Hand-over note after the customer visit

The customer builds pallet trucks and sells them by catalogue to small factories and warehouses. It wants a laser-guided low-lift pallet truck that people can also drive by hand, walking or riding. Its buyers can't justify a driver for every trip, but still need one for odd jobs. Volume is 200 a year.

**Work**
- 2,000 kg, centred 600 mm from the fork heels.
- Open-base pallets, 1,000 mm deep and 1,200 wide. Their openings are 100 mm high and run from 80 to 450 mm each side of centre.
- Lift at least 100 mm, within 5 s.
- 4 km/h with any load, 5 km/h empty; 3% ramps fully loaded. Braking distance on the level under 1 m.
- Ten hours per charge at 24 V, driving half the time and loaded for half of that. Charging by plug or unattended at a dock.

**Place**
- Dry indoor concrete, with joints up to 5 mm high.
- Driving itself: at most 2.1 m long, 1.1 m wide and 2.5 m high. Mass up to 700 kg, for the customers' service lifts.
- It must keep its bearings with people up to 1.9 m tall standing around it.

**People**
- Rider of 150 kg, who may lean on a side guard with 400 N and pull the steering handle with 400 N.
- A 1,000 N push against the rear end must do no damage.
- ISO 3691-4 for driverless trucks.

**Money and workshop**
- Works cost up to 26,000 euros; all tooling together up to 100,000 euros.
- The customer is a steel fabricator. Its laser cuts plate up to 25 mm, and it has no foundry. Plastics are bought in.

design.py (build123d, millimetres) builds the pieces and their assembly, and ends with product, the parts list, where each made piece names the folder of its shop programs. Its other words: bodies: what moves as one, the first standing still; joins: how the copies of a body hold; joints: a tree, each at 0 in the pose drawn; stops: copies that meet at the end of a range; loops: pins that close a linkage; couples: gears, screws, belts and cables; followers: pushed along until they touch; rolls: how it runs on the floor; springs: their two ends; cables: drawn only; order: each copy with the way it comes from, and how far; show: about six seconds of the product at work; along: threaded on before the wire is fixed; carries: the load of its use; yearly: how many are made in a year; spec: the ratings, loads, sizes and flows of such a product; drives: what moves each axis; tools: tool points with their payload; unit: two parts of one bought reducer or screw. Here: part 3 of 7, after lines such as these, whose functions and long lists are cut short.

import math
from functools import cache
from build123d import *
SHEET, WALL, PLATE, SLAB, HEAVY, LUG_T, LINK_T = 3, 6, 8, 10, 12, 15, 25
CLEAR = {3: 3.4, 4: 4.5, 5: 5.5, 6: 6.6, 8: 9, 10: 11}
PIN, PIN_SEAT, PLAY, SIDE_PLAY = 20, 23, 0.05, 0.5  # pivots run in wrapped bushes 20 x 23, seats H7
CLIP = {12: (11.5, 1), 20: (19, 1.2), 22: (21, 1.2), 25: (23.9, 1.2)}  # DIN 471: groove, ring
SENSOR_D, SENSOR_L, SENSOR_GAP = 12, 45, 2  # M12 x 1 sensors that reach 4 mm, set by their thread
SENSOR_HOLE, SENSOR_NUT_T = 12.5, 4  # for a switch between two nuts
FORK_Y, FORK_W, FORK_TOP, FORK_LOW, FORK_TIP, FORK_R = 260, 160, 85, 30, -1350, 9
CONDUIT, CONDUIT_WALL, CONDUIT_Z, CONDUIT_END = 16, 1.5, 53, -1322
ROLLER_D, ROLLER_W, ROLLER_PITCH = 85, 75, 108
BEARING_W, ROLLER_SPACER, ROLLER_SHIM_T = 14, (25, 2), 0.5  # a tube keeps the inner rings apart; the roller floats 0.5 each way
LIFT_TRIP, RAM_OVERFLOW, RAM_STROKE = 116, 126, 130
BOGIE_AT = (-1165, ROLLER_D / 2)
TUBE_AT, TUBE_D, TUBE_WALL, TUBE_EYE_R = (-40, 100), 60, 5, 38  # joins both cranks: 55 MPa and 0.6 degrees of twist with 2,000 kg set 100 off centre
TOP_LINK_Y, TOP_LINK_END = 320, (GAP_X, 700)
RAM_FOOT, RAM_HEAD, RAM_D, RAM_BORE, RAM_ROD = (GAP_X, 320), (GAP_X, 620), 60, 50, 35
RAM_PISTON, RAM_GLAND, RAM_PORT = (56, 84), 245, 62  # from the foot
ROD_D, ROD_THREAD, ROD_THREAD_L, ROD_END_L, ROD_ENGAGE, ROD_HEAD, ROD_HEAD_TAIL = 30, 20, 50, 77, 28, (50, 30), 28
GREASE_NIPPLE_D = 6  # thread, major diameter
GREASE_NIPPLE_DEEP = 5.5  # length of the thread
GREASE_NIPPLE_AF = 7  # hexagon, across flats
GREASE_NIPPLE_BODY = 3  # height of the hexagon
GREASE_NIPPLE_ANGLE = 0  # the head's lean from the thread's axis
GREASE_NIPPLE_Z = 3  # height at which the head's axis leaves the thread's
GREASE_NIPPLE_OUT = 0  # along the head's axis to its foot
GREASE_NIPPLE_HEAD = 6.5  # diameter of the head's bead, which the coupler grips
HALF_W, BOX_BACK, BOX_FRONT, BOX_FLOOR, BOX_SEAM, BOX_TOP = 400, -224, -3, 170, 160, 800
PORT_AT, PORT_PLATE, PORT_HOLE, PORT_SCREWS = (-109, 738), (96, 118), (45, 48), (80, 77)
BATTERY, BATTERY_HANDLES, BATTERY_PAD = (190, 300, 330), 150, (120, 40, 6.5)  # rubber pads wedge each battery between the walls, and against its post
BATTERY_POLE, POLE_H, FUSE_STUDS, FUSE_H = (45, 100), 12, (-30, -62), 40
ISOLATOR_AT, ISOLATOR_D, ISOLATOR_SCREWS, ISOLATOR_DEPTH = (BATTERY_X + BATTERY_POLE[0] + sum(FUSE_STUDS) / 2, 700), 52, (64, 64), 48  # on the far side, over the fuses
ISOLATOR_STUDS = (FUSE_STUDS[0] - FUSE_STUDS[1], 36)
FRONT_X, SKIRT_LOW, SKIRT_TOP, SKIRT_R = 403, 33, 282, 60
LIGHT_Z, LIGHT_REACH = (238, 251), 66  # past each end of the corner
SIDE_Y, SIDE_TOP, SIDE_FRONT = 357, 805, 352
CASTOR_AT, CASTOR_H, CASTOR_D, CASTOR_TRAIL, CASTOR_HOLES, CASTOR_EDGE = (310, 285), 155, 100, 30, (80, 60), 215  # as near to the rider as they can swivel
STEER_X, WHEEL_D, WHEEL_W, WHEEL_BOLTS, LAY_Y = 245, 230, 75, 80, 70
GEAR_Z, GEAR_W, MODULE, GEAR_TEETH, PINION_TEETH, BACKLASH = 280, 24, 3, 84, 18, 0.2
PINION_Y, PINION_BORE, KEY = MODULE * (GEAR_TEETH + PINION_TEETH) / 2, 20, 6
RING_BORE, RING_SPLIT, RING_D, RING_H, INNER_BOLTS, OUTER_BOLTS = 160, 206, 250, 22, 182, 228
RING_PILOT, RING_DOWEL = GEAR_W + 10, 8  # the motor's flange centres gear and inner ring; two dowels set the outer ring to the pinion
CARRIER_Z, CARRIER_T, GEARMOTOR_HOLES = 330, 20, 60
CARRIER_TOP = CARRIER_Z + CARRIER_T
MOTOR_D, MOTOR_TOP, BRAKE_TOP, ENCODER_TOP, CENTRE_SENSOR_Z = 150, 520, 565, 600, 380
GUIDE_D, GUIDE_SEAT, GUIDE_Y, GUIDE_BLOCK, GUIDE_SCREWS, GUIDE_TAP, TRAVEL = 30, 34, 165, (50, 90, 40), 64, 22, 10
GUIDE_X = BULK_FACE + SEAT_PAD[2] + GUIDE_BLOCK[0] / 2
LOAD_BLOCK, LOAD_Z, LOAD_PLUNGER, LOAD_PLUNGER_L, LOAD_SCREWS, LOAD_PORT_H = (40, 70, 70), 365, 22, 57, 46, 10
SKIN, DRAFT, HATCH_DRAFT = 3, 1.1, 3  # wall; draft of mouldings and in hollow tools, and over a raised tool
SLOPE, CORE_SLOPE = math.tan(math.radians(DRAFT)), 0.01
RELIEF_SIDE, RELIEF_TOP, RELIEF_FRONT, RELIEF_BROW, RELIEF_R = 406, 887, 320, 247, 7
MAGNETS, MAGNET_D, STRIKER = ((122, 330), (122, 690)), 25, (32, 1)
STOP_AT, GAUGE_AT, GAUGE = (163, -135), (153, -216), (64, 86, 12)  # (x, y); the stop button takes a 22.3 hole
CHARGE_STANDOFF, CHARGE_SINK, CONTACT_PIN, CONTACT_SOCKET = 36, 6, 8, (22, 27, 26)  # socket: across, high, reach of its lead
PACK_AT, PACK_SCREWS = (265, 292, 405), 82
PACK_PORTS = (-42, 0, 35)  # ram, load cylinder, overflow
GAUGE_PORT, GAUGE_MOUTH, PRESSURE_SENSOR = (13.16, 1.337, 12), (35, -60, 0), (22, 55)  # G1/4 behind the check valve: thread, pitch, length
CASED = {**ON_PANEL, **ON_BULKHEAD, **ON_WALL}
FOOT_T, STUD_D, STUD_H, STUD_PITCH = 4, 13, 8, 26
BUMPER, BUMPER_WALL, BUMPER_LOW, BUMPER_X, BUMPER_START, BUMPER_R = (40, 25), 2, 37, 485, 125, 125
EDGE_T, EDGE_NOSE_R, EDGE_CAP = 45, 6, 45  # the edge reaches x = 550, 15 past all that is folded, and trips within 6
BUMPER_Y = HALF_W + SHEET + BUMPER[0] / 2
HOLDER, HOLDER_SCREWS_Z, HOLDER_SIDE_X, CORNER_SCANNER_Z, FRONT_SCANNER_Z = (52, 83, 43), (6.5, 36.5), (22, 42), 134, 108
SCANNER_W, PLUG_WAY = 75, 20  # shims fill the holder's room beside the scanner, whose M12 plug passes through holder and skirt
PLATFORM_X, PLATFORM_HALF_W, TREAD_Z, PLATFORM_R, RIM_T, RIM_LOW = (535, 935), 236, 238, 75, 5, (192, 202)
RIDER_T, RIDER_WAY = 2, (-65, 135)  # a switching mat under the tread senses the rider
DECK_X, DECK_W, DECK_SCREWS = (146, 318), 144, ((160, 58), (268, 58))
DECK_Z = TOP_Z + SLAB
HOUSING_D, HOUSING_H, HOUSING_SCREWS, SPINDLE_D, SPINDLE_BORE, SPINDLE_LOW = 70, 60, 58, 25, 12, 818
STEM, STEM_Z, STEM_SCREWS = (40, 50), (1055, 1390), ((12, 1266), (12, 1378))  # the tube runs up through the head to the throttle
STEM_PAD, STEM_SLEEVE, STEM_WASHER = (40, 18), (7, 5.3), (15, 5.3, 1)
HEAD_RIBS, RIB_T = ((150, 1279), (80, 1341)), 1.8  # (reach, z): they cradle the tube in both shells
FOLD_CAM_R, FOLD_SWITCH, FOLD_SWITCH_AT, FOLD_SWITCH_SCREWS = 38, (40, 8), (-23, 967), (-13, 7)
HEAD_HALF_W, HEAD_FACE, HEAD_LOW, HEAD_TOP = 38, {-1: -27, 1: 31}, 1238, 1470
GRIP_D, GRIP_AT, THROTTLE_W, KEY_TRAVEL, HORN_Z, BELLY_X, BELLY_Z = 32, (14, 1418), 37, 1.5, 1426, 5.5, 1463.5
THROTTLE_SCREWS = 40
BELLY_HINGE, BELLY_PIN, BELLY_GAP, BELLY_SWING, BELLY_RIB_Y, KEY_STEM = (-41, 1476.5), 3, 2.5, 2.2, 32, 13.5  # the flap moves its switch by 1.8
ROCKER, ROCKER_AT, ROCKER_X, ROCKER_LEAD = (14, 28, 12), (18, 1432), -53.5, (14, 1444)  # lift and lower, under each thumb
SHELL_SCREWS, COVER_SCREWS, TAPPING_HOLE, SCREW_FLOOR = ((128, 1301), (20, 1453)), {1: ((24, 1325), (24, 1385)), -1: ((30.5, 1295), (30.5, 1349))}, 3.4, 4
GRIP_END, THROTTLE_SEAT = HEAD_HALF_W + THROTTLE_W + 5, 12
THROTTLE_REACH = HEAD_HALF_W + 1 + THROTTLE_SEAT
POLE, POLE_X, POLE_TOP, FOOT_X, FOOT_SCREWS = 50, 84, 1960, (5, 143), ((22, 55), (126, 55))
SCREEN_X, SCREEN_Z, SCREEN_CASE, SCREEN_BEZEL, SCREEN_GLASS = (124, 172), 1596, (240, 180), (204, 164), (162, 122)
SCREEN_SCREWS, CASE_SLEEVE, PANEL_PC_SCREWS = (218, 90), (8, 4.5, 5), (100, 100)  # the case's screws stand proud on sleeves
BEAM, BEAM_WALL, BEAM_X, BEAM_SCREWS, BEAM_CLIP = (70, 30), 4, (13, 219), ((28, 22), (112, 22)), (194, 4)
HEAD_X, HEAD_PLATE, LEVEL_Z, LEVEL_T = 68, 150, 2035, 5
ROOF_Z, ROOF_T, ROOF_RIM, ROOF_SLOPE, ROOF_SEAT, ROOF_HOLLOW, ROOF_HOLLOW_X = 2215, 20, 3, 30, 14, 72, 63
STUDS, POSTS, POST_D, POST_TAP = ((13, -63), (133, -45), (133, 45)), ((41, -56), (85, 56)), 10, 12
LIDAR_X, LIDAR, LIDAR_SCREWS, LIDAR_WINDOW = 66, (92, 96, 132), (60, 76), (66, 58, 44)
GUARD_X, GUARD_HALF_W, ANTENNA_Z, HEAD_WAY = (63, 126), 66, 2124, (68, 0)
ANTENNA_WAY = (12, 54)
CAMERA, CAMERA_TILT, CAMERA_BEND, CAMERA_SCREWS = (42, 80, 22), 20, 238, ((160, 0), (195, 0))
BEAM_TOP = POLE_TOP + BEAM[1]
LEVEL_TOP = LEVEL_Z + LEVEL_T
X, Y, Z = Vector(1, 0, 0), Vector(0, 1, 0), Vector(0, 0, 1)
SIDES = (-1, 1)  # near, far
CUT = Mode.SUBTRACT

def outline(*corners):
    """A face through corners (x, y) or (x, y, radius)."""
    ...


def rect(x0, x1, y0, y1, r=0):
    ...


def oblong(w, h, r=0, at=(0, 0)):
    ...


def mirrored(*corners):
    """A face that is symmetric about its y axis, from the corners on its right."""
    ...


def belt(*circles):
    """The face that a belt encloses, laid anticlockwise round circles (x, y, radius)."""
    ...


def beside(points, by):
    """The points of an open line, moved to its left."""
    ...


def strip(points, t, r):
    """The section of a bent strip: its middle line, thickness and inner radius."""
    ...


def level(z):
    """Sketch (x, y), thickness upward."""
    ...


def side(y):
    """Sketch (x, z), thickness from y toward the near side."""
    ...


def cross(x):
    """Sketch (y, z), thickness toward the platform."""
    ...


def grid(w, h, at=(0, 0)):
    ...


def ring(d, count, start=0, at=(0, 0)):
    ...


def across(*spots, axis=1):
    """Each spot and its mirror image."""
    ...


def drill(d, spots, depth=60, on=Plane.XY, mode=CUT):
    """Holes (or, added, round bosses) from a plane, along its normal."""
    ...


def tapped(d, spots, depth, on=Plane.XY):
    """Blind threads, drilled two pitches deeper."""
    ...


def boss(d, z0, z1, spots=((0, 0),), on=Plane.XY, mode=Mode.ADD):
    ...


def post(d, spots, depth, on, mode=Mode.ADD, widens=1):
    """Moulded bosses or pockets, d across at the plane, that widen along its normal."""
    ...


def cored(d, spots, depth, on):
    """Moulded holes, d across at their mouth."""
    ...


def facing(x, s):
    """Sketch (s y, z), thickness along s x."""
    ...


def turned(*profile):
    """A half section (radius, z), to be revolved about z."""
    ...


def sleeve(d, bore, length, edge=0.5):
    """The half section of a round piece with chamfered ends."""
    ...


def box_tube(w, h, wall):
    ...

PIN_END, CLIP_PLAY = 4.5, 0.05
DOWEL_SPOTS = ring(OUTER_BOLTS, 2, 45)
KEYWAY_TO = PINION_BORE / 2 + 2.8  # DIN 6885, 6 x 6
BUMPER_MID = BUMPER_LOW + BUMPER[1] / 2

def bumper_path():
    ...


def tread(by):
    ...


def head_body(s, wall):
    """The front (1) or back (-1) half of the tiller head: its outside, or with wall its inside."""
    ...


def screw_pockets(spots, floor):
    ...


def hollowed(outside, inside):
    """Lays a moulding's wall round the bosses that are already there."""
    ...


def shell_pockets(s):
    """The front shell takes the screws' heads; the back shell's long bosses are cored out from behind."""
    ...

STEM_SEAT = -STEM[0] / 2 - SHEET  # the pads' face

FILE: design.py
def head_shell(s):
    gx, outside, inside = GRIP_AT[0], head_body(s, 0), head_body(s, SKIN)
    parting, face, depth = facing(gx, s), facing(HEAD_FACE[s], s), abs(HEAD_FACE[s] - gx) - 1
    shell_screws, cover_screws, stem_screws = (across(*spots, axis=0) for spots in (SHELL_SCREWS, COVER_SCREWS[s], STEM_SCREWS))
    half, end, root = STEM[1] / 2 + 0.2, s * (STEM[0] / 2 + 0.1), RIB_T / 2 + CORE_SLOPE * depth
    with BuildPart() as shell:
        post(13 if s > 0 else 8, shell_screws, 45, parting)
        for reach, z in HEAD_RIBS:
            extrude(side(0) * outline((gx, z - RIB_T / 2), (gx + s * depth, z - root), (gx + s * depth, z + root), (gx, z + RIB_T / 2)), reach, both=True)
        if s > 0:
            hollowed(outside, inside)
            shell_pockets(s)
            cored(CLEAR[4], shell_screws, 5, parting)
            cored(CLEAR[4] + 0.2, cover_screws, 20, parting)
            extrude(parting * oblong(16, 16, 0, (0, HORN_Z)), 20, X, mode=CUT)
        else:
            cored(TAPPING_HOLE, shell_screws, 30, parting)
            post(8, cover_screws, 12, face.offset(-14))
            post(STEM_WASHER[0], stem_screws, SKIN, facing(STEM_SEAT, s))
            hollowed(outside, inside)
            shell_pockets(s)
            cored(TAPPING_HOLE, cover_screws, 15, face.offset(-14))
            cored(STEM_SLEEVE[0] + 0.2, stem_screws, 5, facing(STEM_SEAT, s))
            cored(CLEAR[4] + 0.1, grid(THROTTLE_SCREWS, 0, (0, GRIP_AT[1])), 5, face.offset(-SKIN))
            cored(4, across(ROCKER_LEAD, axis=0), 5, face.offset(-SKIN))
            extrude(level(HEAD_TOP - 5) * outline((BELLY_X - 8, -8), (gx, -8.5), (gx, 8.5), (BELLY_X - 8, 8)), 6, mode=CUT)  # seat of the belly switch
        extrude(level(HEAD_LOW - 1) * outline((end, -half), (gx, -half - 0.5), (gx, half + 0.5), (end, half)), STEM_Z[1] - HEAD_LOW, mode=CUT)
        drill(8.5, [GRIP_AT], 2 * HEAD_HALF_W + 2, side(HEAD_HALF_W + 1))
    return shell.part


def make_front_shell():
    return head_shell(1)


def make_back_shell():
    return head_shell(-1)


def domed(frame, plan, crown, wall):
    """A drafted cap on a plane: plan (u0, u1, v0, v1), and its crown as a side view (x, z, radius), anticlockwise."""
    u0, u1, v0, v1 = plan
    with BuildPart() as cap:
        extrude(frame * rect(u0 + wall, u1 - wall, v0 + wall, v1 - wall, 5 - wall), 40, frame.z_dir, taper=DRAFT)
        line = [(*p, c[2] and c[2] - wall) for p, c in zip(beside(crown, wall), crown)]
        extrude(side(0) * outline(*line), HALF_W, both=True, mode=Mode.INTERSECT)
    return cap.part


def cover_body(s, wall):
    crown = [(20, 1190, 0), (36, 1210, 0), (55, 1320, 300), (44, 1440, 0), (20, 1450, 0)] if s > 0 else [(-20, 1490, 0), (-53, 1480, 0), (-54, 1325, 250), (-32, 1205, 0), (-20, 1190, 0)]
    return domed(facing(HEAD_FACE[s], s), (-HEAD_HALF_W, HEAD_HALF_W, HEAD_LOW - 8, 1408 if s > 0 else HEAD_TOP - 0.5), crown, wall)


def head_cover(s):
    outside, inside, rim, spots = cover_body(s, 0), cover_body(s, SKIN), facing(HEAD_FACE[s], s), across(*COVER_SCREWS[s], axis=0)
    with BuildPart() as cover:
        post(8 if s > 0 else 13, spots, 30, rim)
        if s > 0:
            cored(TAPPING_HOLE, spots, 30, rim)
        hollowed(outside, inside)
        if s < 0:
            screw_pockets(COVER_SCREWS[s], rim.offset(SKIN))
            cored(CLEAR[4], spots, 5, rim)
    return cover.part


def make_head_front():
    return head_cover(1)


def back_cover_moulding():
    rim, low, rest = facing(HEAD_FACE[-1], -1), HEAD_TOP - 2.5, HEAD_TOP + BELLY_GAP + 0.2
    with BuildPart() as cover:
        add(head_cover(-1))
        for y in (-BELLY_RIB_Y, BELLY_RIB_Y):
            extrude(rim * rect(y - 1.7, y + 1.7, low, BELLY_HINGE[1] + 3.8), 18, -X, taper=0.6)  # carries the belly button's hinge
            extrude(rim * rect(y - 1.5, y + 1.5, low, rest), 23, -X, taper=0.6)  # its tail rests here
        for at in across(ROCKER_AT, axis=0):
            extrude(rim * oblong(*ROCKER[:2], 0, at), 30, -X, mode=CUT)
    return cover.part


def make_head_back():
    with BuildPart() as cover:
        add(back_cover_moulding())
        drill(BELLY_PIN + 0.2, [BELLY_HINGE], 2 * HEAD_HALF_W, side(HEAD_HALF_W))
    return cover.part


def button_body(wall):
    crown = [(45, 1460, 0), (45, 1473, 0), (-8, 1496, 60), (-60, 1480, 0), (-60, 1460, 0)]
    return domed(level(HEAD_TOP + BELLY_GAP), (-50, HEAD_FACE[1], 1 - HEAD_HALF_W, HEAD_HALF_W - 1), crown, wall)


def button_moulding():
    outside, inside = button_body(0), button_body(SKIN)
    with BuildPart() as button:
        post(4, [(BELLY_X, 0)], 30, level(BELLY_Z + KEY_STEM))  # bears on the switch
        hollowed(outside, inside)
    return button.part


def make_belly_button():
    with BuildPart() as button:  # a flap, hinged at its back edge: a push from above or from the front tips it
        add(button_moulding())
        drill(BELLY_PIN - 0.05, [BELLY_HINGE], 2 * HEAD_HALF_W, side(HEAD_HALF_W))
    return button.part


def key_body(wall):
    with BuildPart() as key:
        extrude(oblong(2 * (HEAD_HALF_W - 1 - wall), 27 - 2 * wall, 5 - wall), 9 - wall, taper=DRAFT)
        fillet(key.faces().sort_by(Axis.Z)[-1].edges(), 3.5 - wall)
    return key.part


def make_horn_key():
    outside, inside = key_body(0), key_body(2.5)
    with BuildPart() as key:
        add(outside)
        add(inside, mode=CUT)
        post(10, [(0, 0)], 7, level(0))
        cored(6.02, [(0, 0)], 6.5, level(0))
    return key.part


def throttle_body(wall):
    with BuildPart() as wheel:
        revolve(turned((0, 0), (26 - wall, 0), (25.6 - wall, 14, 12 - wall), (19 - wall, THROTTLE_W - wall, 4 - wall), (0, THROTTLE_W - wall)), Axis.Z)
    return wheel.part


def throttle_pocket():
    post(8.6, [(0, 0)], THROTTLE_W, level(THROTTLE_SEAT + SKIN), CUT)


def throttle(s):
    outside, inside = throttle_body(0), throttle_body(SKIN)
    with BuildPart() as wheel:
        add(outside)
        extrude(belt((-11, 18.5 * -s, 2.2), (-42, 28 * -s, 2.2)), 2 * THROTTLE_W, Z, taper=0.8)  # thumb paddle
        add(inside, mode=CUT)
        post(13, [(0, 0)], THROTTLE_W - 1, level(0))
        extrude(Face(Wire.make_circle(4.15)) & rect(-5, 3.15, -5, 5), THROTTLE_SEAT, Z, taper=0.55, mode=CUT)
        cored(CLEAR[4], [(0, 0)], SKIN + 1, level(THROTTLE_SEAT))
        throttle_pocket()
    return wheel.part


def make_near_throttle():
    return throttle(-1)


def make_far_throttle():
    return throttle(1)


# ---------------------------------------------------------------- pole and sensor head
def make_pole():
    with BuildPart() as tube:
        extrude(box_tube(POLE, POLE, SHEET), POLE_TOP - DECK_Z - SLAB)
        drill(22, [(0, SCREEN_Z - DECK_Z - SLAB)], on=cross(0))
    return tube.part


def make_pole_foot():
    with BuildPart() as plate:
        extrude(rect(*FOOT_X, -DECK_W / 2, DECK_W / 2, 4), SLAB)
        drill(42, [(POLE_X, 0)])
        drill(CLEAR[8], across(*FOOT_SCREWS))
    return plate.part


def make_screen_pad():
    with BuildPart() as plate:
        extrude(oblong(40, 100, 4), HEAVY)
        drill(22, [(0, 0)])
    return plate.part


def make_screen_back():
    with BuildPart() as plate:
        extrude(oblong(SCREEN_CASE[0] - 2, SCREEN_CASE[1] - 2, 13), SHEET)
        drill(22, [(0, 0)])
        drill(CLEAR[4], grid(*SCREEN_SCREWS) + grid(*PANEL_PC_SCREWS))
    return plate.part


SCREEN_DEPTH = SCREEN_X[1] - SCREEN_X[0]


def case_body(wall):
    w, h = SCREEN_CASE
    with BuildPart() as case:
        extrude(oblong(w - 2 * wall, h - 2 * wall, 14 - wall), SCREEN_DEPTH - wall, taper=DRAFT)
        fillet(case.faces().sort_by(Axis.Z)[-1].edges(), 5 - wall)
    return case.part


def make_screen_case():
    outside, inside = case_body(0), case_body(SKIN)
    with BuildPart() as case:
        add(outside)
        add(inside, mode=CUT)
        extrude(oblong(SCREEN_BEZEL[0] + 1, SCREEN_BEZEL[1] + 1, 3), SCREEN_DEPTH, mode=CUT)
        post(8.4, grid(*SCREEN_SCREWS), SCREEN_DEPTH - 1, level(0))
        cored(5.8, grid(*SCREEN_SCREWS), SCREEN_DEPTH - 15, level(0))
        cored(TAPPING_HOLE, grid(*SCREEN_SCREWS), 15 - SKIN, level(SCREEN_DEPTH - 15))
    return case.part


def make_head_beam():
    with BuildPart() as tube:
        extrude(cross(BEAM_X[0]) * box_tube(*BEAM, BEAM_WALL), BEAM_X[1] - BEAM_X[0])
        drill(25, [(POLE_X, 0)], BEAM[1] / 2, level(-BEAM[1] / 2))
        drill(25, [HEAD_WAY])
        drill(6, across(*BEAM_SCREWS))
        drill(4, CAMERA_SCREWS)
        drill(4, [BEAM_CLIP], BEAM[0], side(BEAM[0] / 2))  # screws of the camera lead's clips
    return tube.part


def make_beam_pad():
    with BuildPart() as plate:
        extrude(rect(0, 25, -POLE / 2, POLE / 2), PLATE)
    return plate.part


def head_square():
    return oblong(HEAD_PLATE, HEAD_PLATE, 3, (HEAD_X, 0))

def make_head_plate():
    with BuildPart() as plate:
        extrude(head_square(), PLATE)
        drill(25, [HEAD_WAY])
        drill(CLEAR[6], across(*BEAM_SCREWS))
        drill(6, STUDS)
    return plate.part


def make_level_plate():
    with BuildPart() as plate:
        extrude(head_square(), LEVEL_T)
        drill(25, [HEAD_WAY])
        drill(CLEAR[6], STUDS)
        drill(8, [ANTENNA_WAY])
        drill(CLEAR[5], [*POSTS, *grid(*LIDAR_SCREWS, (LIDAR_X, 0))])
    return plate.part


def make_lidar_guard():
    (back, front), y = GUARD_X, GUARD_HALF_W - 1
    with BuildPart() as guard:
        extrude(strip([(back, -y), (front - 1, -y), (front - 1, y), (back, y)], 2, 2), LIDAR[2] - 2)
        extrude(cross(front - 5) * outline((-42, 140), (-42, 104, 4), (24, 102), (27, 87, 2), (52, 87, 2), (52, 140)), 10, mode=CUT)  # shows the lidar's lamps
        extrude(cross(front - 5) * rect(-30, -12, -1, 8), 10, mode=CUT)  # drain
    return guard.part


def make_antenna_tab():
    with BuildPart() as tab:
        extrude(outline((-18, LEVEL_TOP - ANTENNA_Z), (18, LEVEL_TOP - ANTENNA_Z), (18, 36, 8), (-18, 36, 8)), LEVEL_T)
        drill(8, [(0, 0)])
    return tab.part


def make_roof_post():
    length = ROOF_Z + ROOF_SEAT - LEVEL_TOP
    with BuildPart() as post:
        revolve(sleeve(POST_D, 0, length), Axis.Z)
        for end in (level(0), -level(length)):
            tapped(5, [(0, 0)], POST_TAP, end)
    return post.part


ROOF_FOOT = HEAD_PLATE - 2 * (ROOF_T - ROOF_RIM) / math.tan(math.radians(ROOF_SLOPE))


def make_lidar_roof():
    with BuildPart() as roof:  # its top is flat
        loft([level(z) * oblong(size, size, 0, (HEAD_X, 0)) for size, z in ((ROOF_FOOT, 0), (HEAD_PLATE, ROOF_T - ROOF_RIM), (HEAD_PLATE, ROOF_T))], ruled=True)
        drill(POST_D + 1, POSTS, ROOF_SEAT)
        drill(ROOF_HOLLOW, [(ROOF_HOLLOW_X, 0)], ROOF_SEAT)
        drill(CLEAR[5], POSTS)
    return roof.part


CAMERA_WAY = Vector(math.cos(math.radians(CAMERA_TILT)), 0, -math.sin(math.radians(CAMERA_TILT)))
ON_CAMERA = Plane(Vector(CAMERA_BEND, 0, BEAM_TOP + SHEET / 2) + CAMERA_WAY * 24, CAMERA_WAY, CAMERA_WAY.cross(Y))


def make_camera_bracket():
    z, end = BEAM_TOP + SHEET / 2, ON_CAMERA.origin + CAMERA_WAY * 14
    with BuildPart() as bracket:
        extrude(side(0) * strip([(CAMERA_SCREWS[0][0] - 12, z), (CAMERA_BEND, z), (end.X, end.Z)], SHEET, SHEET), BEAM[0] / 2, both=True)
        drill(CLEAR[4], CAMERA_SCREWS, on=level(BEAM_TOP))
        drill(CLEAR[4], across((0, 22)), 10, ON_CAMERA.offset(-5))
    return bracket.part


# ---------------------------------------------------------------- standard parts
SOCKET = {3: 2.5, 4: 3, 5: 4, 6: 5, 8: 6, 10: 8}
CAP_HEAD = {3: 5.5, 4: 7, 5: 8.5, 6: 10, 8: 13, 10: 16}
BUTTON_HEAD = {4: (7.6, 2.2, 2.5), 5: (9.5, 2.75, 3), 6: (10.5, 3.3, 4), 8: (14, 4.4, 5)}
NUT = {6: (10, 5.2), 8: (13, 6.8), 10: (16, 8.4), 20: (30, 10)}


def hexagon(flats, z0, z1, mode=Mode.ADD):
    extrude(level(z0) * outline(*ring(flats / math.cos(math.pi / 6), 6)), z1 - z0, mode=mode)


@cache
def standard(name):
    """A screw, nut, stud or dowel by its standard's name."""
    kind, size = name.split()
    d, length = (*(float(v) for v in size.lstrip("M").split("x")), 0)[:2]
    with BuildPart() as part:
        if kind in ("ISO4032", "ISO4035"):
            hexagon(NUT[d][0], 0, NUT[d][1])
            drill(d, [(0, 0)])
        elif kind == "ISO2338":
            revolve(sleeve(d, 0, length), Axis.Z)
        else:
            revolve(turned((0, 0), (0, -length), (d / 2 - 0.6, -length), (d / 2, 0.6 - length), (d / 2, 0)), Axis.Z)
        if kind == "ISO4762":
            boss(CAP_HEAD[d], 0, d)
            hexagon(SOCKET[d], 0.45 * d, d, CUT)
        elif kind == "ISO4017":
            hexagon(NUT[d][0], 0, 0.64 * d)
        elif kind in ("ISO7380", "TAPPING"):
            across_head, high, key = BUTTON_HEAD.get(d, (8, 3.1, 2.5))
            revolve(turned((0, 0), (across_head / 2, 0), (across_head / 2, 0.3 * high), (0.33 * across_head, high, high), (0, high)), Axis.Z)
            hexagon(key, 0.35 * high, high, CUT)
    return part.part


def bush(bore, outside, length):
    with BuildPart() as part:
        revolve(sleeve(outside, bore, length, 0.3), Axis.Z)
    return part.part


def circlip(d):
    groove, t = CLIP[d]
    with BuildPart() as part:
        boss(groove + 0.2 * d + 1, 0, t, [(0, 0.025 * d)])
        boss(0.2 * d, 0, t, grid(0.38 * d, 0, (0, -groove / 2 - 0.06 * d)))
        drill(groove, [(0, 0)])
        extrude(rect(-0.08 * d, 0.08 * d, -d, 0), t, mode=CUT)
    return part.part


def spring_pin(d, length):
    with BuildPart() as part:
        revolve(Pos(0, 0, -length / 2) * sleeve(d, 0.6 * d, length, 0.4), Axis.Z)
        Box(0.12 * d, d, length, align=(Align.CENTER, Align.MAX, Align.CENTER), mode=CUT)
    return part.part


def race(outside, bore, width):
    with BuildPart() as part:
        boss(outside, 0, width)
        drill(bore, [(0, 0)])
    return part.part


def make_strut_pin():
    with BuildPart() as part:
        boss(6, -PLATE - 7.5, 0)
        boss(11, 0, 2.5)
    return part.part


def make_stem_pin():
    with BuildPart() as part:  # the gas spring bears on its middle
        revolve(sleeve(6, 0, STEM[1]), Axis.Z)
    return part.part


def make_belly_pin():
    with BuildPart() as part:
        revolve(sleeve(BELLY_PIN, 0, 2 * HEAD_HALF_W - 4, 0.3), Axis.Z)
    return part.part


def standoff(d, length):
    with BuildPart() as part:
        hexagon({3: 5.5, 5: 8, 6: 10}[d], 0, length)
        boss(d, -d - 3, 0)
        boss(d, length - d - 4, length, mode=CUT)
    return part.part


def grommet(hole, wall):
    """A rubber bush, with its collar on z = 0."""
    lining = 1.5 if hole <= PLUG_WAY else 2.5
    with BuildPart() as part:
        boss(hole + 0.1, -wall, 0)
        boss(hole + 2 * lining, 0, lining)
        boss(hole - 2 * lining, -wall, lining, mode=CUT)
    return part.part


def tube_plug(w, h, wall):
    with BuildPart() as plug:
        extrude(oblong(w, h, 1.5 * wall), 2)
        extrude(box_tube(w - 2 * wall, h - 2 * wall, 1.5), -8)
    return plug.part


def make_beam_plug():
    return tube_plug(*BEAM, BEAM_WALL)


def make_torsion_plug():
    bore = TUBE_D - 2 * TUBE_WALL
    with BuildPart() as plug:
        boss(TUBE_D, 0, 3)
        boss(bore + 0.1, -12, 0)
        boss(bore - 4, -12, 0, mode=CUT)
    return plug.part


def make_bumper_plug():
    return tube_plug(*BUMPER, BUMPER_WALL)


def make_lever_screw():
    with BuildPart() as screw:
        boss(5, 0, 6)
        boss(3.5, -2, 0)
        hexagon(2.5, 3, 6, CUT)
    return screw.part


def make_grease_nipple_nipple():
    lean = math.radians(GREASE_NIPPLE_ANGLE)
    along = (math.sin(lean), 0, math.cos(lean))
    with BuildPart() as nipple:
        Cylinder(GREASE_NIPPLE_D / 2, GREASE_NIPPLE_DEEP, align=(Align.CENTER, Align.CENTER, Align.MAX))
        chamfer(nipple.edges().group_by(Axis.Z)[0], 0.6)
        with BuildSketch():
            RegularPolygon(GREASE_NIPPLE_AF / 2, 6, major_radius=False, rotation=30)  # a flat faces +x
        extrude(amount=GREASE_NIPPLE_BODY)
        with BuildSketch(Plane(origin=(0, 0, GREASE_NIPPLE_Z), x_dir=(along[2], 0, -along[0]), z_dir=(0, -1, 0))):  # half the head
            f = GREASE_NIPPLE_OUT
            Polygon((0, 0), (3, 0), (3, f), (2.45, f + 1.4), (2.45, f + 2.8), (GREASE_NIPPLE_HEAD / 2, f + 3.8), (GREASE_NIPPLE_HEAD / 2, f + 4.9), (1.6, f + 7.5), (0, f + 7.5), align=None)
        revolve(axis=Axis((0, 0, GREASE_NIPPLE_Z), along))
        with Locations(Plane(origin=(0, 0, GREASE_NIPPLE_Z), x_dir=(along[2], 0, -along[0]), z_dir=along).offset(GREASE_NIPPLE_OUT + 7.5)):
            Cylinder(1, 1, mode=Mode.SUBTRACT)
            with Locations((0, 0, -0.9)):
                Sphere(0.9)  # the ball that closes it
        with Locations((0, 0, -GREASE_NIPPLE_DEEP)):
            Cylinder(1.25, GREASE_NIPPLE_DEEP + GREASE_NIPPLE_Z, align=(Align.CENTER, Align.CENTER, Align.MIN), mode=Mode.SUBTRACT)
    return nipple.part


MAGNET_H = RELIEF_SIDE - SKIN - STRIKER[1] - SIDE_Y - SLAB


def make_hatch_magnet():
    with BuildPart() as pot:
        revolve(sleeve(MAGNET_D, 0, MAGNET_H), Axis.Z)
        boss(6, -PLATE, 0)
    return pot.part


def make_hatch_striker():
    with BuildPart() as disc:
        boss(STRIKER[0], 0, STRIKER[1])
    return disc.part


def make_pinion_key():
    with BuildPart() as part:
        extrude(cross(KEYWAY_TO - 0.3 - KEY) * oblong(KEY - 0.03, 20, KEY / 2 - 0.1, (0, 12.5)), KEY)
    return part.part


# ---------------------------------------------------------------- bought units
def make_load_roller():
    r, w, seat = ROLLER_D / 2, ROLLER_W, 46.98 / 2
    with BuildPart() as roller:
        revolve(turned((seat, 0), (r, 0, 3), (r, w, 3), (seat, w), (seat, w - BEARING_W), (21, w - BEARING_W), (21, BEARING_W), (seat, BEARING_W)), Axis.Z)
    return roller.part


def make_rod_end():
    with BuildPart() as eye:
        drill(46, [(0, 0)], 18, side(9), Mode.ADD)
        extrude(side(0) * outline((0, -17), (0, 17), (-46, 12), (-46, -12)), 9, both=True)
        boss(27.5, -ROD_END_L, -44, on=cross(0))
        extrude(cross(-ROD_END_L) * outline(*ring(34.6, 6)), 10)
        Sphere(17.5, mode=CUT)
        drill(ROD_THREAD, [(0, 0)], ROD_ENGAGE + 4, cross(-ROD_END_L))
    return eye.part


def make_rod_end_ball():
    with BuildPart() as ball:
        Sphere(17.45, rotation=(90, 0, 0))
        Box(40, LINK_T, 40, mode=Mode.INTERSECT)
        drill(PIN, [(0, 0)], on=side(30))
    return ball.part


RAM_L = RAM_HEAD[1] - RAM_FOOT[1]


RAM_PORTS = (RAM_PORT, RAM_PISTON[0] + RAM_OVERFLOW)


def make_ram_barrel():
    low, top = RAM_PISTON[0], RAM_PISTON[1] + RAM_STROKE
    with BuildPart() as barrel:
        extrude(side(0) * belt((0, 0, 20), (20, 44, 0), (-20, 44, 0)), LINK_T / 2, both=True)
        revolve(turned((0, 42), (RAM_D / 2, 42, 3), (RAM_D / 2, RAM_GLAND, 3), (RAM_ROD / 2 + PLAY, RAM_GLAND), (RAM_ROD / 2 + PLAY, top), (RAM_BORE / 2, top), (RAM_BORE / 2, low), (0, low)), Axis.Z)
        drill(22, [(0, z) for z in RAM_PORTS], 20, side(48), Mode.ADD)  # G1/4: pressure and overflow
        drill(PIN, [(0, 0)], on=side(30))
    return barrel.part


def make_ram_rod():
    with BuildPart() as rod:
        boss(RAM_BORE - 0.1, *RAM_PISTON)
        boss(RAM_ROD, RAM_PISTON[1], RAM_L - 38)
        extrude(side(0) * belt((0, RAM_L, 20), (-12, RAM_L - 40, 0), (12, RAM_L - 40, 0)), LINK_T / 2, both=True)
        drill(PIN, [(0, RAM_L)], on=side(30))
    return rod.part


def make_battery():
    d, w, h = BATTERY
    with BuildPart() as pack:
        extrude(oblong(d, w, 8), h)
        boss(20, h, h + POLE_H, grid(2 * BATTERY_POLE[0], 2 * BATTERY_POLE[1]))  # terminals and data sockets
        boss(8, h - 2, h + POLE_H, across(BATTERY_POLE), mode=CUT)
        for s in SIDES:
            extrude(cross(s * BATTERY_HANDLES / 2) * (rect(-50, 50, h - 5, h + 32, 8) - rect(-40, 40, h - 9, h + 22, 4)), 8, both=True)  # handles
    return pack.part


def make_battery_pad():
    with BuildPart() as pad:
        extrude(oblong(*BATTERY_PAD[:2]), BATTERY_PAD[2])
    return pad.part


def make_terminal_fuse():
    with BuildPart() as holder:
        extrude(rect(FUSE_STUDS[1] - 14, 11, -11, 11, 3), FOOT_T)
        extrude(rect(FUSE_STUDS[1] - 14, FUSE_STUDS[0] + 14, -11, 11, 3), FUSE_H - STUD_H)
        boss(STUD_D, FUSE_H - STUD_H, FUSE_H, [(x, 0) for x in FUSE_STUDS])
        drill(8.4, [(0, 0)])
    return holder.part


def make_charging_socket():
    with BuildPart() as socket:
        extrude(oblong(PORT_SCREWS[0] + 14, PORT_SCREWS[1] + 14, 4), -8)
        extrude(level(-50) * oblong(*PORT_HOLE, 2), 50 + PLATE - 1)
        for x in SIDES:
            extrude(level(-20) * oblong(17, 36, 3, (x * 10, 0)), 30, mode=CUT)
        boss(5, -8, 0, grid(*PORT_SCREWS), mode=CUT)
    return socket.part


def make_isolator():
    with BuildPart() as case:
        extrude(oblong(ISOLATOR_SCREWS[0] + 14, ISOLATOR_SCREWS[1] + 14, 4), -8)
        extrude(oblong(54, 54, 4), STUD_H - ISOLATOR_DEPTH)
        boss(STUD_D, -ISOLATOR_DEPTH, STUD_H - ISOLATOR_DEPTH, grid(*ISOLATOR_STUDS))
        boss(ISOLATOR_D - 0.5, 0, PLATE)
        boss(12.2, -4, PLATE, mode=CUT)
        boss(16.2, -8, -4, mode=CUT)
        boss(5, -8, 0, grid(*ISOLATOR_SCREWS), mode=CUT)
    return case.part


def make_isolator_knob():
    with BuildPart() as knob:
        boss(16, -7.9, -4.1)
        boss(12, -4.1, PLATE + 0.2)
        boss(ISOLATOR_D - 4, PLATE + 0.2, PLATE + 5)
        extrude(level(PLATE + 5) * oblong(10, ISOLATOR_D - 6, 4), 14)
    return knob.part


def make_contact_socket():
    d, h, reach = CONTACT_SOCKET
    with BuildPart() as socket:
        boss(8, -9, 0)
        boss(d, 0, h)
        boss(12, 0, reach, [(0, h / 2)], cross(0))  # crimp barrel
        boss(CONTACT_PIN, h - 18, h, mode=CUT)
    return socket.part


def make_load_cylinder():
    d, w, h = LOAD_BLOCK
    top = CARRIER_TOP + LOAD_PLUNGER_L - LOAD_Z
    with BuildPart() as block:
        extrude(oblong(d, w, 2), h)
        boss(18, h, h + LOAD_PORT_H)  # port G1/8
        boss(LOAD_PLUNGER + 2 * PLAY, 0, top, mode=CUT)
        boss(LOAD_PLUNGER + 3, top - 4 - TRAVEL, top + TRAVEL, mode=CUT)
        drill(CLEAR[10], grid(LOAD_SCREWS, 0, (0, h / 2)), d, cross(-d / 2))
    return block.part


def make_load_plunger():
    with BuildPart() as plunger:
        revolve(sleeve(LOAD_PLUNGER, 0, LOAD_PLUNGER_L, 1), Axis.Z)
        boss(LOAD_PLUNGER + 2, LOAD_PLUNGER_L - 4, LOAD_PLUNGER_L)  # stop ring
    return plunger.part


AXLE_Z = WHEEL_D / 2
STAGE_Z = (GEAR_Z - 37, GEAR_Z - 22)


def make_gearbox_case():
    with BuildPart() as case:
        extrude(level(WHEEL_D + 8) * belt((0, 0, 104), (0, LAY_Y, 62)), GEAR_Z - WHEEL_D - 8)
        extrude(side(112) * belt((0, AXLE_Z, 72), (52, WHEEL_D + 10, 0), (-52, WHEEL_D + 10, 0)), 67)
        extrude(side(104) * belt((0, AXLE_Z, 65), (40, WHEEL_D - 8, 0), (-40, WHEEL_D - 8, 0)), 51, mode=CUT)
        extrude(level(STAGE_Z[0]) * belt((0, 0, 17), (0, LAY_Y, 56)), STAGE_Z[1] - STAGE_Z[0], mode=CUT)
        boss(20.1, WHEEL_D - 10, STAGE_Z[0], [(0, LAY_Y)], mode=CUT)
        boss(20.1, STAGE_Z[1], GEAR_Z, mode=CUT)
        drill(40.1, [(0, AXLE_Z)], 70, side(108))
        boss(8, GEAR_Z - 18, GEAR_Z, ring(INNER_BOLTS, 8, 22.5), mode=CUT)
    return case.part


def make_gearbox_layshaft():
    with BuildPart() as shaft:  # helical wheel and bevel pinion
        boss(108, STAGE_Z[0] + 0.3, STAGE_Z[1] - 0.3)
        boss(20, AXLE_Z + 64, STAGE_Z[0] + 1)
        revolve(turned((0, AXLE_Z + 44), (9, AXLE_Z + 44), (12, AXLE_Z + 64), (0, AXLE_Z + 64)), Axis.Z)
    return shaft.part


def make_gearbox_output():
    with BuildPart() as shaft:  # hub, axle and crown wheel
        drill(40, [(0, 0)], 109, side(107.7), Mode.ADD)
        drill(110, [(0, 0)], 16, side(26), Mode.ADD)
        drill(124, [(0, 0)], 14, side(LAY_Y + 27), Mode.ADD)
        drill(60, [(0, 0)], 6, side(59.3), Mode.ADD)
        drill(10, ring(WHEEL_BOLTS, 5, 90), 16, side(26))
    return shaft.part


def make_drive_wheel():
    r, w = WHEEL_D / 2, WHEEL_W / 2
    with BuildPart() as wheel:
        revolve(outline((20.05, -2), (r - 33, -2), (r - 33, -w), (r, -w, 8), (r, w, 8), (r - 33, w), (r - 33, 10), (20.05, 10)), Axis.Y)
        drill(CLEAR[10], ring(WHEEL_BOLTS, 5, 90), on=side(20))
    return wheel.part


def make_traction_stator():
    with BuildPart() as motor:
        r = MOTOR_D / 2
        pilot, top = (RING_BORE - PLAY) / 2, GEAR_Z + RING_PILOT
        revolve(turned((10.05, GEAR_Z), (pilot, GEAR_Z), (pilot, top - 1), (pilot - 1, top), (r, top), (r, 360), (r - 4, 362), (r - 4, 480), (r, 482), (r, MOTOR_TOP, 3), (10.05, MOTOR_TOP), (10.05, 495), (45, 495), (45, 305), (10.05, 305)), Axis.Z)
        revolve(turned((r - 6, CENTRE_SENSOR_Z - 8), (r + 3, CENTRE_SENSOR_Z - 8), (r + 3, CENTRE_SENSOR_Z + 8), (r - 6, CENTRE_SENSOR_Z + 8)), Axis.Z, 180)  # half-round cam: the centre switch tells left from right
        boss(12, MOTOR_TOP, MOTOR_TOP + 14, ring(130, 18, 250)[:3])  # U, V, W
    return motor.part


def make_traction_rotor():
    with BuildPart() as rotor:
        boss(30, STAGE_Z[0] + 0.3, STAGE_Z[1] - 0.3)
        boss(20, STAGE_Z[0] + 1, ENCODER_TOP - 8)
        boss(89, 315, 485)
    return rotor.part


def make_traction_brake():
    with BuildPart() as brake:
        revolve(turned((10.3, MOTOR_TOP), (55, MOTOR_TOP), (55, MOTOR_TOP + 8), (48, MOTOR_TOP + 8), (48, MOTOR_TOP + 16), (55, MOTOR_TOP + 16), (55, BRAKE_TOP, 2), (10.3, BRAKE_TOP)), Axis.Z)
    return brake.part


def make_traction_encoder():
    with BuildPart() as encoder:
        boss(58, BRAKE_TOP, ENCODER_TOP)
        boss(20.6, BRAKE_TOP, ENCODER_TOP - 5, mode=CUT)
    return encoder.part


def slewing_race(by):
    r, z = RING_SPLIT / 2 + by, GEAR_W + 13
    return [(r, z - 5), (r + 4, z), (r, z + 5)]


def make_slewing_inner():
    with BuildPart() as part:
        revolve(turned((RING_BORE / 2, GEAR_W), (RING_SPLIT / 2 - 0.1, GEAR_W), *slewing_race(-0.1), (RING_SPLIT / 2 - 0.1, GEAR_W + RING_H), (RING_BORE / 2, GEAR_W + RING_H)), Axis.Z)
        drill(CLEAR[8], ring(INNER_BOLTS, 8, 22.5))
    return part.part


def make_slewing_outer():
    top = CARRIER_Z - GEAR_Z
    with BuildPart() as part:
        revolve(turned((RING_D / 2, top - RING_H), (RING_SPLIT / 2, top - RING_H), *slewing_race(0), (RING_SPLIT / 2, top), (RING_D / 2, top)), Axis.Z)
        drill(8, ring(OUTER_BOLTS, 8, 22.5))
        drill(RING_DOWEL, DOWEL_SPOTS)
    return part.part


PINION_LOW = GEAR_Z + 1 - CARRIER_TOP


def make_steering_reducer():
    with BuildPart() as case:
        extrude(oblong(78, 78, 10), SLAB)
        boss(39.95, -4, 0)
        boss(70, SLAB, 80)
        boss(56, 24, 70, mode=CUT)
        boss(25.1, -4, 24, mode=CUT)
        boss(12.1, 70, 80, mode=CUT)
        drill(CLEAR[6], grid(GEARMOTOR_HOLES, GEARMOTOR_HOLES), SLAB)
    return case.part


def make_steering_shaft():
    with BuildPart() as shaft:
        boss(PINION_BORE, PINION_LOW + 0.5, PINION_LOW + GEAR_W + 1)
        boss(25, PINION_LOW + GEAR_W + 1, 25)
        boss(54, 24.2, 45)
        extrude(cross(KEYWAY_TO - 0.3 - KEY) * oblong(KEY, 20, KEY / 2 - 0.1, (0, PINION_LOW + 12.5)), KEY, mode=CUT)
        boss(8, PINION_LOW, PINION_LOW + 20, mode=CUT)
    return shaft.part


def make_steering_stator():
    with BuildPart() as motor:
        boss(66, 80, 185)
        boss(56, 185, 210)  # encoder
        boss(36, 90, 170, mode=CUT)
        boss(12.1, 80, 200, mode=CUT)
    return motor.part


def make_steering_rotor():
    with BuildPart() as rotor:
        boss(12, 45.3, 199.7)
        boss(35, 95, 165)
    return rotor.part


def make_castor_top():
    with BuildPart() as top:
        extrude(oblong(100, 85, 8), -SLAB)
        boss(70, -21.8, -SLAB)
        boss(30, -29, -21)
        boss(44, -31, -28.2)
        boss(CLEAR[8], -SLAB, 0, grid(*CASTOR_HOLES), mode=CUT)
    return top.part


CASTOR_AXLE = (-CASTOR_TRAIL, CASTOR_D / 2 - CASTOR_H)


def make_castor_fork():
    with BuildPart() as fork:
        extrude(level(-28) * oblong(60, 52, 0), 6)
        for y in (26, -21):
            extrude(side(y) * belt((30, -27, 0), (-30, -27, 0), (*CASTOR_AXLE, 13)), 5)
        drill(15, [CASTOR_AXLE], 52, side(26), Mode.ADD)
        boss(30.2, -29, -21, mode=CUT)
    return fork.part


def make_castor_wheel():
    r = CASTOR_D / 2
    with BuildPart() as wheel:
        revolve(outline((7.55, -20.7), (18, -20.7), (18, -8), (r - 16, -8), (r - 16, -20), (r, -20, 6), (r, 20, 6), (r - 16, 20), (r - 16, 8), (18, 8), (18, 20.7), (7.55, 20.7)), Axis.Y)
    return wheel.part


def make_pump_block():
    wall = SIDE_Y - PACK_AT[1]
    with BuildPart() as block:
        extrude(level(-25) * rect(-58, 58, GAUGE_MOUTH[1], wall), 50)
        boss(34, 58, 90, [(-25, 0)], cross(0))  # lowering solenoid
        boss(22, 58, 80, [(25, 0)], cross(0))  # relief valve
        boss(22, -70, -58, [(y, 0) for y in PACK_PORTS], cross(0))  # G1/4: two behind the check valve, one to the tank
        drill(GAUGE_PORT[0], [(0, 0)], GAUGE_PORT[2] + 2, Plane(GAUGE_MOUTH, z_dir=Y))
        drill(10, grid(PACK_SCREWS, 0), 18, side(wall))
    return block.part


def make_pressure_sensor():
    d, length = PRESSURE_SENSOR
    with BuildPart() as sensor:
        boss(GAUGE_PORT[0], -GAUGE_PORT[2], 0)
        hexagon(d, 0, 10)
        boss(d - 2, 10, length - 12)
        boss(12, length - 12, length)
    return sensor.part


def make_pump_motor():
    with BuildPart() as motor:
        revolve(turned((0, 25), (56, 25), (56, 170), (50, 172), (50, 190, 6), (0, 190)), Axis.Z)
        boss(12, 190, 202, grid(44, 0))
    return motor.part


def make_oil_tank():
    with BuildPart() as tank:
        revolve(turned((0, -25), (56, -25), (56, -175, 14), (0, -175)), Axis.Z)
        neck = Plane((0, 0, -100), z_dir=(-7, 4, 5))
        boss(24, 0, 76, on=neck)
        boss(30, 76, 88, on=neck)  # filler cap and breather
    return tank.part


def contacts(name):
    """The studs of an electric unit, and its plug."""
    at, (w, h, d), holes = CASED[name]
    count = max(int(holes[0] // 34), 2)
    return [((k - (count - 1) / 2) * STUD_PITCH, h / 2 - 14, d) for k in range(count)], (0, 18 - h / 2, d)


def cased_unit(name):
    """An electric unit on a foot with screw holes; its plugs and studs are on its front."""
    at, (w, h, d), holes = CASED[name]
    studs, plug = contacts(name)
    with BuildPart() as unit:
        extrude(oblong(w, h, 4), FOOT_T)
        extrude(oblong(holes[0] - 14, h - 4, 4), d - STUD_H)
        chamfer(unit.faces().sort_by(Axis.Z)[-1].edges(), 2)
        boss(STUD_D, d - STUD_H, d, [p[:2] for p in studs])
        if h > 60:
            extrude(level(d - STUD_H) * oblong(holes[0] - 24, 16, 2, plug[:2]), STUD_H)
        drill(CLEAR[5], grid(*holes))
    return unit.part


def make_round_sensor():
    with BuildPart() as sensor:
        boss(SENSOR_D, 0, SENSOR_L - 6)
        boss(9, SENSOR_L - 6, SENSOR_L)
    return sensor.part


def make_tiller_switch():
    length, t = FOLD_SWITCH
    with BuildPart() as switch:  # senses upward, 4 from its end
        extrude(oblong(length, t), t)
        drill(3, [(x, 0) for x in FOLD_SWITCH_SCREWS])
    return switch.part


def make_sensor_nut():
    with BuildPart() as nut:
        hexagon(17, 0, SENSOR_NUT_T)
        drill(SENSOR_D, [(0, 0)])
    return nut.part


def make_tip_sensor():
    with BuildPart() as sensor:  # bedded in glue, which fills what the tube's raw bore leaves
        extrude(oblong(SENSOR_D, SENSOR_D, 1), -30)
        extrude(oblong(CONDUIT, CONDUIT + 4, 2), 12)
    return sensor.part


def make_side_light():
    reach = LIGHT_REACH - 0.4
    line = lambda r, more: [(-reach - more, -r), (r, -r), (r, reach + more)]
    with BuildPart() as light:
        extrude(level(LIGHT_Z[0] + 0.3) * strip(line(SKIRT_R - 3.5, -6), 5, SKIRT_R - WALL), LIGHT_Z[1] - LIGHT_Z[0] - 0.6)
        extrude(level(LIGHT_Z[0] - 5) * strip(line(SKIRT_R - WALL - 1.5, 4), 3, SKIRT_R - WALL - 3), LIGHT_Z[1] - LIGHT_Z[0] + 10)
    return light.part


def make_safety_edge():
    foot, half = -BUMPER_Y - BUMPER[0] / 2, BUMPER[1] / 2
    section = belt((foot, BUMPER_MID - half, 0), (foot, BUMPER_MID + half, 0), (foot - EDGE_T + EDGE_NOSE_R, BUMPER_MID, EDGE_NOSE_R))
    with BuildPart() as edge:
        sweep(cross(BUMPER_START) * section, bumper_path())
        for s in SIDES:
            extrude(level(BUMPER_LOW) * rect(BUMPER_START + EDGE_CAP, BUMPER_START + EDGE_CAP + 1, s * (foot - EDGE_T / 2), s * (foot - EDGE_T - 1)), BUMPER[1], mode=CUT)  # seams of the end caps
    return edge.part


def make_scanner():
    d, w, h = HOLDER
    with BuildPart() as scanner:
        extrude(level(-4) * rect(8, d + 6, -SCANNER_W / 2, SCANNER_W / 2, 4), h + 3)
        revolve(Pos(33, 0, 0) * turned((0, -4), (25, -4), (22, -44, 3), (0, -44)), Axis((33, 0, 0), Z))
        extrude(cross(d + 5) * oblong(36, 9, 1, (0, 22)), 2, mode=CUT)  # lamps
        for y in (SCANNER_W / 2, 9 - SCANNER_W / 2):
            drill(4, [(x, h / 2) for x in HOLDER_SIDE_X], 9, side(y))
    return scanner.part


def make_stop_switch():
    with BuildPart() as switch:
        boss(27, 0, 11)
        boss(22, -14, 0)
        extrude(level(-46) * oblong(16, 14, 1), 33)
        boss(12.2, -2, 11, mode=CUT)
    return switch.part


def make_stop_button():
    with BuildPart() as button:
        revolve(turned((0, 5), (6, 5), (6, 15), (14, 15), (14, 26), (19, 27), (19, 33, 3), (0, 34)), Axis.Z)
    return button.part


def make_mode_switch():
    with BuildPart() as switch:
        boss(27, 0, 6)
        boss(22, -14, 0)
        extrude(level(-46) * oblong(16, 14, 1), 33)
        boss(12.2, -4, 6, mode=CUT)
        boss(14.2, -8, -4, mode=CUT)
    return switch.part


def make_mode_key():
    with BuildPart() as key:
        boss(14, -7.9, -4.1)
        boss(12, -4.1, 7)
        extrude(side(0) * outline((-4, 7), (4, 7), (10, 14, 3), (10, 28, 5), (-10, 28, 5), (-10, 14, 3)), 1.5, both=True)
    return key.part


def make_reset_button():
    with BuildPart() as button:
        revolve(turned((0, -24), (8, -24), (8, -14), (11, -14), (11, 0), (13.5, 0), (12, 3), (0, 3)), Axis.Z)
    return button.part


def make_rider_switch():
    with BuildPart() as foil:
        extrude(tread(RIM_T + 1), RIDER_T)
    return foil.part


def make_gauge():
    with BuildPart() as gauge:
        extrude(oblong(*GAUGE[:2], 3), GAUGE[2])
        extrude(level(GAUGE[2] - 1) * oblong(GAUGE[0] - 16, GAUGE[1] - 16, 2), 1, mode=CUT)
        boss(22, -16, 0)
    return gauge.part


def strut_tube(d, rod, length):
    with BuildPart() as tube:
        extrude(side(0) * belt((0, 0, 6.5), (3, 15, 0), (-3, 15, 0)), 3, both=True)
        revolve(turned((0, 14), (d / 2, 14, 2), (d / 2, length, 1), (rod / 2 + PLAY, length), (rod / 2 + PLAY, length - 6), (d / 2 - 1.5, length - 6), (d / 2 - 1.5, 17), (0, 17)), Axis.Z)
        drill(6.1, [(0, 0)], on=side(30))
    return tube.part


def strut_rod(d, rod, piston, eye):
    with BuildPart() as part:
        boss(d - 3.1, piston, piston + 6)
        boss(rod, piston, eye - 12)
        extrude(side(0) * belt((0, eye, 6.5), (-2, eye - 13, 0), (2, eye - 13, 0)), 3, both=True)
        drill(6.1, [(0, eye)], on=side(30))
    return part.part


def make_angle_sensor():
    with BuildPart() as case:
        revolve(turned((13, -30), (HOUSING_D / 2, -30), (HOUSING_D / 2, 0), (21, 0), (21, -5), (13, -5), (13, -7.8), (17.2, -7.8), (17.2, -26.2), (13, -26.2)), Axis.Z)
        boss(CLEAR[4], -30, 0, ring(HOUSING_SCREWS, 2), mode=CUT)
    return case.part


THROTTLE_BACK = HEAD_FACE[-1] + SKIN - GRIP_AT[0]


def make_throttle_sensor():
    with BuildPart() as case:
        extrude(side(0) * rect(THROTTLE_BACK, 8, -18, 18, 2), HEAD_HALF_W - 6, both=True)
        drill(8.1, [(0, 0)], 2 * HEAD_HALF_W, side(HEAD_HALF_W))
        drill(12.2, [(0, 0)], 10.2, side(5.1))
        drill(4, grid(THROTTLE_SCREWS, 0), 9, cross(THROTTLE_BACK))
    return case.part


def make_throttle_shaft():
    with BuildPart() as shaft:
        drill(8, [(0, 0)], 2 * THROTTLE_REACH, side(THROTTLE_REACH), Mode.ADD)
        drill(12, [(0, 0)], 10, side(5), Mode.ADD)
        for s in SIDES:
            extrude(level(-5) * rect(3, 5, s * (HEAD_HALF_W + 1), s * THROTTLE_REACH), 10, mode=CUT)
            drill(4, [(0, 0)], 10, Plane(Y * (s * THROTTLE_REACH), z_dir=Y * -s))
    return shaft.part


def make_key_switch():
    with BuildPart() as case:
        extrude(oblong(16, 16), 6)
        boss(6.1, 1, 6, mode=CUT)
        boss(8.1, 1, 4.2, mode=CUT)
    return case.part


def make_key_plunger():
    with BuildPart() as plunger:
        boss(6, 3, KEY_STEM)
        boss(8, 3, 4.2)
    return plunger.part


def make_rocker_switch():
    w, h, depth = ROCKER
    with BuildPart() as case:
        extrude(oblong(w, h), -depth)
        extrude(oblong(w + 4, h + 4, 2), 2)
        extrude(level(-6) * oblong(w - 2.6, h - 2.6), 8, mode=CUT)
        drill(2.1, [(0, 0)], w - 0.8, cross(0.4 - w / 2))
    return case.part

def make_rocker():
    w, h, depth = ROCKER
    with BuildPart() as paddle:
        extrude(cross(0) * mirrored((h / 2 - 2.5, -3), (h / 2 - 2.5, 6, 1), (2, 4)), w / 2 - 1.5, both=True)
        drill(2, [(0, 0)], w - 1, cross(0.5 - w / 2), Mode.ADD)
    return paddle.part


GLASS_AT = (0, 6)


def make_panel_computer():
    with BuildPart() as case:
        extrude(oblong(SCREEN_BEZEL[0] - 14, SCREEN_BEZEL[1] - 14, 4), SCREEN_DEPTH - 5)
        extrude(level(SCREEN_DEPTH - 5) * oblong(*SCREEN_BEZEL, 3), 6)
        extrude(level(SCREEN_DEPTH - 2) * oblong(SCREEN_GLASS[0] + 2, SCREEN_GLASS[1] + 2, 0, GLASS_AT), 3, mode=CUT)
        extrude(level(SCREEN_DEPTH) * oblong(24, 4, 1, (-41, 4 - SCREEN_BEZEL[1] / 2)), 1, mode=CUT)  # status lamp
        drill(4, grid(*PANEL_PC_SCREWS), 10)
    return case.part


def make_screen_glass():
    with BuildPart() as glass:
        extrude(level(SCREEN_DEPTH - 2) * oblong(*SCREEN_GLASS, 0, GLASS_AT), 2)
    return glass.part


def make_lidar():
    d, w, h = LIDAR
    with BuildPart() as case:
        extrude(oblong(d, w, 8), h)
        extrude(rect(-d / 2 - 20, 0, -45, 45, 3), 64)  # plug hood
        drill(5, grid(*LIDAR_SCREWS), 10)
    return case.part


def make_lidar_window():
    low, top, h = LIDAR_WINDOW
    with BuildPart() as window:
        revolve(turned((0, 0), (low / 2, 0), (top / 2, h), (0, h)), Axis.Z)
    return window.part


def make_lidar_cap():
    with BuildPart() as cap:
        revolve(turned((0, 0), (LIDAR_WINDOW[1] / 2, 0), (LIDAR_WINDOW[1] / 2, 7, 4), (0, 7)), Axis.Z)
    return cap.part


def make_antenna():
    with BuildPart() as rod:
        revolve(turned((0, -LEVEL_T), (4, -LEVEL_T), (4, 0), (7, 0), (7, 30), (4, 33), (3, 82, 2), (0, 82)), Axis.Z)
    return rod.part


def make_camera():
    d, w, h = CAMERA
    with BuildPart() as camera:
        extrude(side(0) * rect(-d / 2, d / 2, -h, 0, 6), w / 2, both=True)
        drill(10, grid(50, 0, (0, -h / 2)), 2, cross(d / 2 - 1))  # lenses
        boss(4, -8, 0, across((0, 22)), mode=CUT)
    return camera.part


# ---------------------------------------------------------------- where the copies stand
def stand(point, way, x=None):
    """A place whose z points along way."""
    return Plane(tuple(point), x_dir=x, z_dir=way).location


def on(plane, spots):
    return [plane.location * Pos(*p) for p in spots]


def slab(y, t, at=(0, 0)):
    """A side-view piece that fills y to y + t."""
    return side(y + t).location * Pos(*at)


def pair(y, inner, t, at=(0, 0)):
    """Two side-view pieces, each inner from y."""
    return [slab(y - inner - t, t, at), slab(y + inner, t, at)]


def pairs(ys, inner, t, at=(0, 0)):
    return [p for y in ys for p in pair(y, inner, t, at)]


def pins(ys, at):
    """Pins go in from the middle of the truck outward."""
    return [stand((at[0], y, at[1]), Y * (1 if y <= 0 else -1), X) for y in ys]


def clips(places, grip):
    return [p * turn * Pos(0, 0, grip / 2 + CLIP_PLAY) for p in places for turn in (Rot(), FLIP)]


def outward(spots, y):
    return [stand((x, s * y, z), Y * s, X) for x, z in spots for s in SIDES]


def clamp_nuts(switches, reach):
    """Each switch stands in a plate, reach behind its face, between two nuts."""
    return [p * Pos(0, 0, z) for p in switches for z in (reach - SENSOR_NUT_T, reach + WALL)]


def strut_place(tube_eye, rod_eye, y):
    way = Vector(rod_eye[0] - tube_eye[0], 0, rod_eye[1] - tube_eye[1])
    return stand((tube_eye[0], y, tube_eye[1]), way, Y.cross(way))


FLIP = Rot(180, 0, 0)
FORKS, TOP_LINKS = [s * FORK_Y for s in SIDES], [s * TOP_LINK_Y for s in SIDES]
ROLLERS = [(x, y, z) for y in FORKS for x, z in grid(ROLLER_PITCH, 0, BOGIE_AT)]
CONDUIT_Y = FORK_Y - (FORK_W + CONDUIT) / 2
STEER, GEARMOTOR = Pos(STEER_X, 0, 0), Pos(STEER_X, PINION_Y, CARRIER_TOP)
GUIDE_RODS = [Pos(GUIDE_X, s * GUIDE_Y, 0) for s in SIDES]
CASTORS = [Pos(CASTOR_AT[0], s * CASTOR_AT[1], CASTOR_H) for s in SIDES]
